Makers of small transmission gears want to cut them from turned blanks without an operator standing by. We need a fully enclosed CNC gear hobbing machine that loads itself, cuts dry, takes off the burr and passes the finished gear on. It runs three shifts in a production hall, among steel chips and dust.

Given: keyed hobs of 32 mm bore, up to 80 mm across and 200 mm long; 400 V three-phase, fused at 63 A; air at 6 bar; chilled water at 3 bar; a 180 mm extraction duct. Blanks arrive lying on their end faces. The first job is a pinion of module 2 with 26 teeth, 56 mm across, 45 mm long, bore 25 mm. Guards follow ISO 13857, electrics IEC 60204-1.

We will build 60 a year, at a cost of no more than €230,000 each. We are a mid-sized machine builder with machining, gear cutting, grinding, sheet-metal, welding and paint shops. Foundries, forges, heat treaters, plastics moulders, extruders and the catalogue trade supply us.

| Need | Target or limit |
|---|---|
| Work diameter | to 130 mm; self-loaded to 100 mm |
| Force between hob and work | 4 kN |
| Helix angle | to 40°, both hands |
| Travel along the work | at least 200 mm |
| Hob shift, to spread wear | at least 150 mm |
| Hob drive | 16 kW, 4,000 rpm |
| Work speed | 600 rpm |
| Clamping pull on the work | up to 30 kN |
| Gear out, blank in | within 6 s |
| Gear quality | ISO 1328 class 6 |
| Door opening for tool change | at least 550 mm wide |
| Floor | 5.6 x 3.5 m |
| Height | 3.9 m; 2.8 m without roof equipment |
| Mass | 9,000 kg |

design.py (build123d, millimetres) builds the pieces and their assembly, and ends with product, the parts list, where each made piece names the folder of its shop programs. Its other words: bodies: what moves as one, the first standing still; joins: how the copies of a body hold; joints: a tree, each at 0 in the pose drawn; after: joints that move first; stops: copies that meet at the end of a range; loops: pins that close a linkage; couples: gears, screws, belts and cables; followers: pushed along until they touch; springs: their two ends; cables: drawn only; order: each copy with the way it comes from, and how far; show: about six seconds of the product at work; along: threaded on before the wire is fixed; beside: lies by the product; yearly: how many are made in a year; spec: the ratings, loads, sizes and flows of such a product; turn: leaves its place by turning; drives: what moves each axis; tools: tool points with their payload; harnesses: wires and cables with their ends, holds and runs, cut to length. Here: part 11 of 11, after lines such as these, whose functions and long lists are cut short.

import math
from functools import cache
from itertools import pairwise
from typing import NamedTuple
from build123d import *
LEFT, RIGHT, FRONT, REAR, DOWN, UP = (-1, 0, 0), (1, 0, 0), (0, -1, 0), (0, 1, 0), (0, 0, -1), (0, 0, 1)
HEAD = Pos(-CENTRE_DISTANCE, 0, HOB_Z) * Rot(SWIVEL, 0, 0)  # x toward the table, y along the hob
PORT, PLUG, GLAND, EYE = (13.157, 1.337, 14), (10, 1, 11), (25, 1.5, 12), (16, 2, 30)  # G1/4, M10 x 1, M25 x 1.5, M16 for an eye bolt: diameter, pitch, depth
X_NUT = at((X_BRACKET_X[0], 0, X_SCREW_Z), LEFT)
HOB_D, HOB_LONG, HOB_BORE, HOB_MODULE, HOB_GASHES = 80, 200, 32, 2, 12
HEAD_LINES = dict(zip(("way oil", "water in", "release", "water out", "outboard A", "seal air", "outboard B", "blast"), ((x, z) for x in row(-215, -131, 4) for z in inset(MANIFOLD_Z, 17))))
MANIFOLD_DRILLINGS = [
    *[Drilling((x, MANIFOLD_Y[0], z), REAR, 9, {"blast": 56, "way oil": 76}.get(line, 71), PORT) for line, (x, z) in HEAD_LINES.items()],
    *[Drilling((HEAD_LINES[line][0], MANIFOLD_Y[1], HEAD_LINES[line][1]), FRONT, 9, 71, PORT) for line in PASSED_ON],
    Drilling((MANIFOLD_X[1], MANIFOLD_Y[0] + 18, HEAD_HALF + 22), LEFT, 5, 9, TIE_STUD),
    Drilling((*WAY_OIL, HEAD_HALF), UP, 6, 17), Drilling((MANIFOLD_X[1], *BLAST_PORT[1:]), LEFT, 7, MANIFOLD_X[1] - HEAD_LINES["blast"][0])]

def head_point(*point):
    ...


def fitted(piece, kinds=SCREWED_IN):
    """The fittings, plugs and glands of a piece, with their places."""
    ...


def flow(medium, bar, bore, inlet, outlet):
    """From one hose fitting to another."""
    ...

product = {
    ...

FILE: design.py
    "spec": {
        "grams": 8_000_000,
        "volts": 400,
        "flows": [*[flow("water", 3, 5, *list(fitted(piece, [PORT]).values())[:2]) for piece in ("Table housing", "Shift slide")],
                  *[flow("oil", 70, 6, *(HEAD * hole.place() for hole in MANIFOLD_DRILLINGS if hole.start[::2] == HEAD_LINES[line])) for line in ("release", "outboard A", "outboard B")]],
        "watts": 30000,
        "size": [5040, 3110, 3465],  # with cabinet, hydraulic unit, step and dust box
        "work": [{"drive": "x axis", "by": "motor", "out": "x axis", "travel": 190, "newtons": 4000, "rated": 8090}, {"drive": "z axis", "by": "motor", "out": "z axis", "travel": 250, "newtons": 4000, "rated": 15800},
                 {"drive": "v axis", "by": "motor", "out": "v axis", "travel": 180, "newtons": 1000, "rated": 2700}, {"drive": "z1 axis", "by": "motor", "out": "z1 axis", "travel": 300, "newtons": 2000, "rated": 2700}],
        "loads": [{"on": "Hob-1", "newtons": 4000, "way": list(LEFT), "at": list(head_point(HOB_D / 2, 0, 0))}, {"joint": "b axis", "newton_metres": 120}, {"joint": "c axis", "newton_metres": 250}],
        "mates": [["Hob arbor-1", "hob arbor 32"], ["Hob-1", "hob bore 32"], ["Hob spindle-1", "SK40 spindle"], ["Table-1", "PCD 120"], ["Lantern 130-1", "PCD 145"], ["Lantern 180-1", "PCD 200"], ["Lantern 80-1", "servo 80 input"],
                  ["X nut bracket-1", "nut housing 40", list(X_NUT.position), list(LEFT)], ["Tailstock cap-1", "FK 20 mount"]],
    },
}
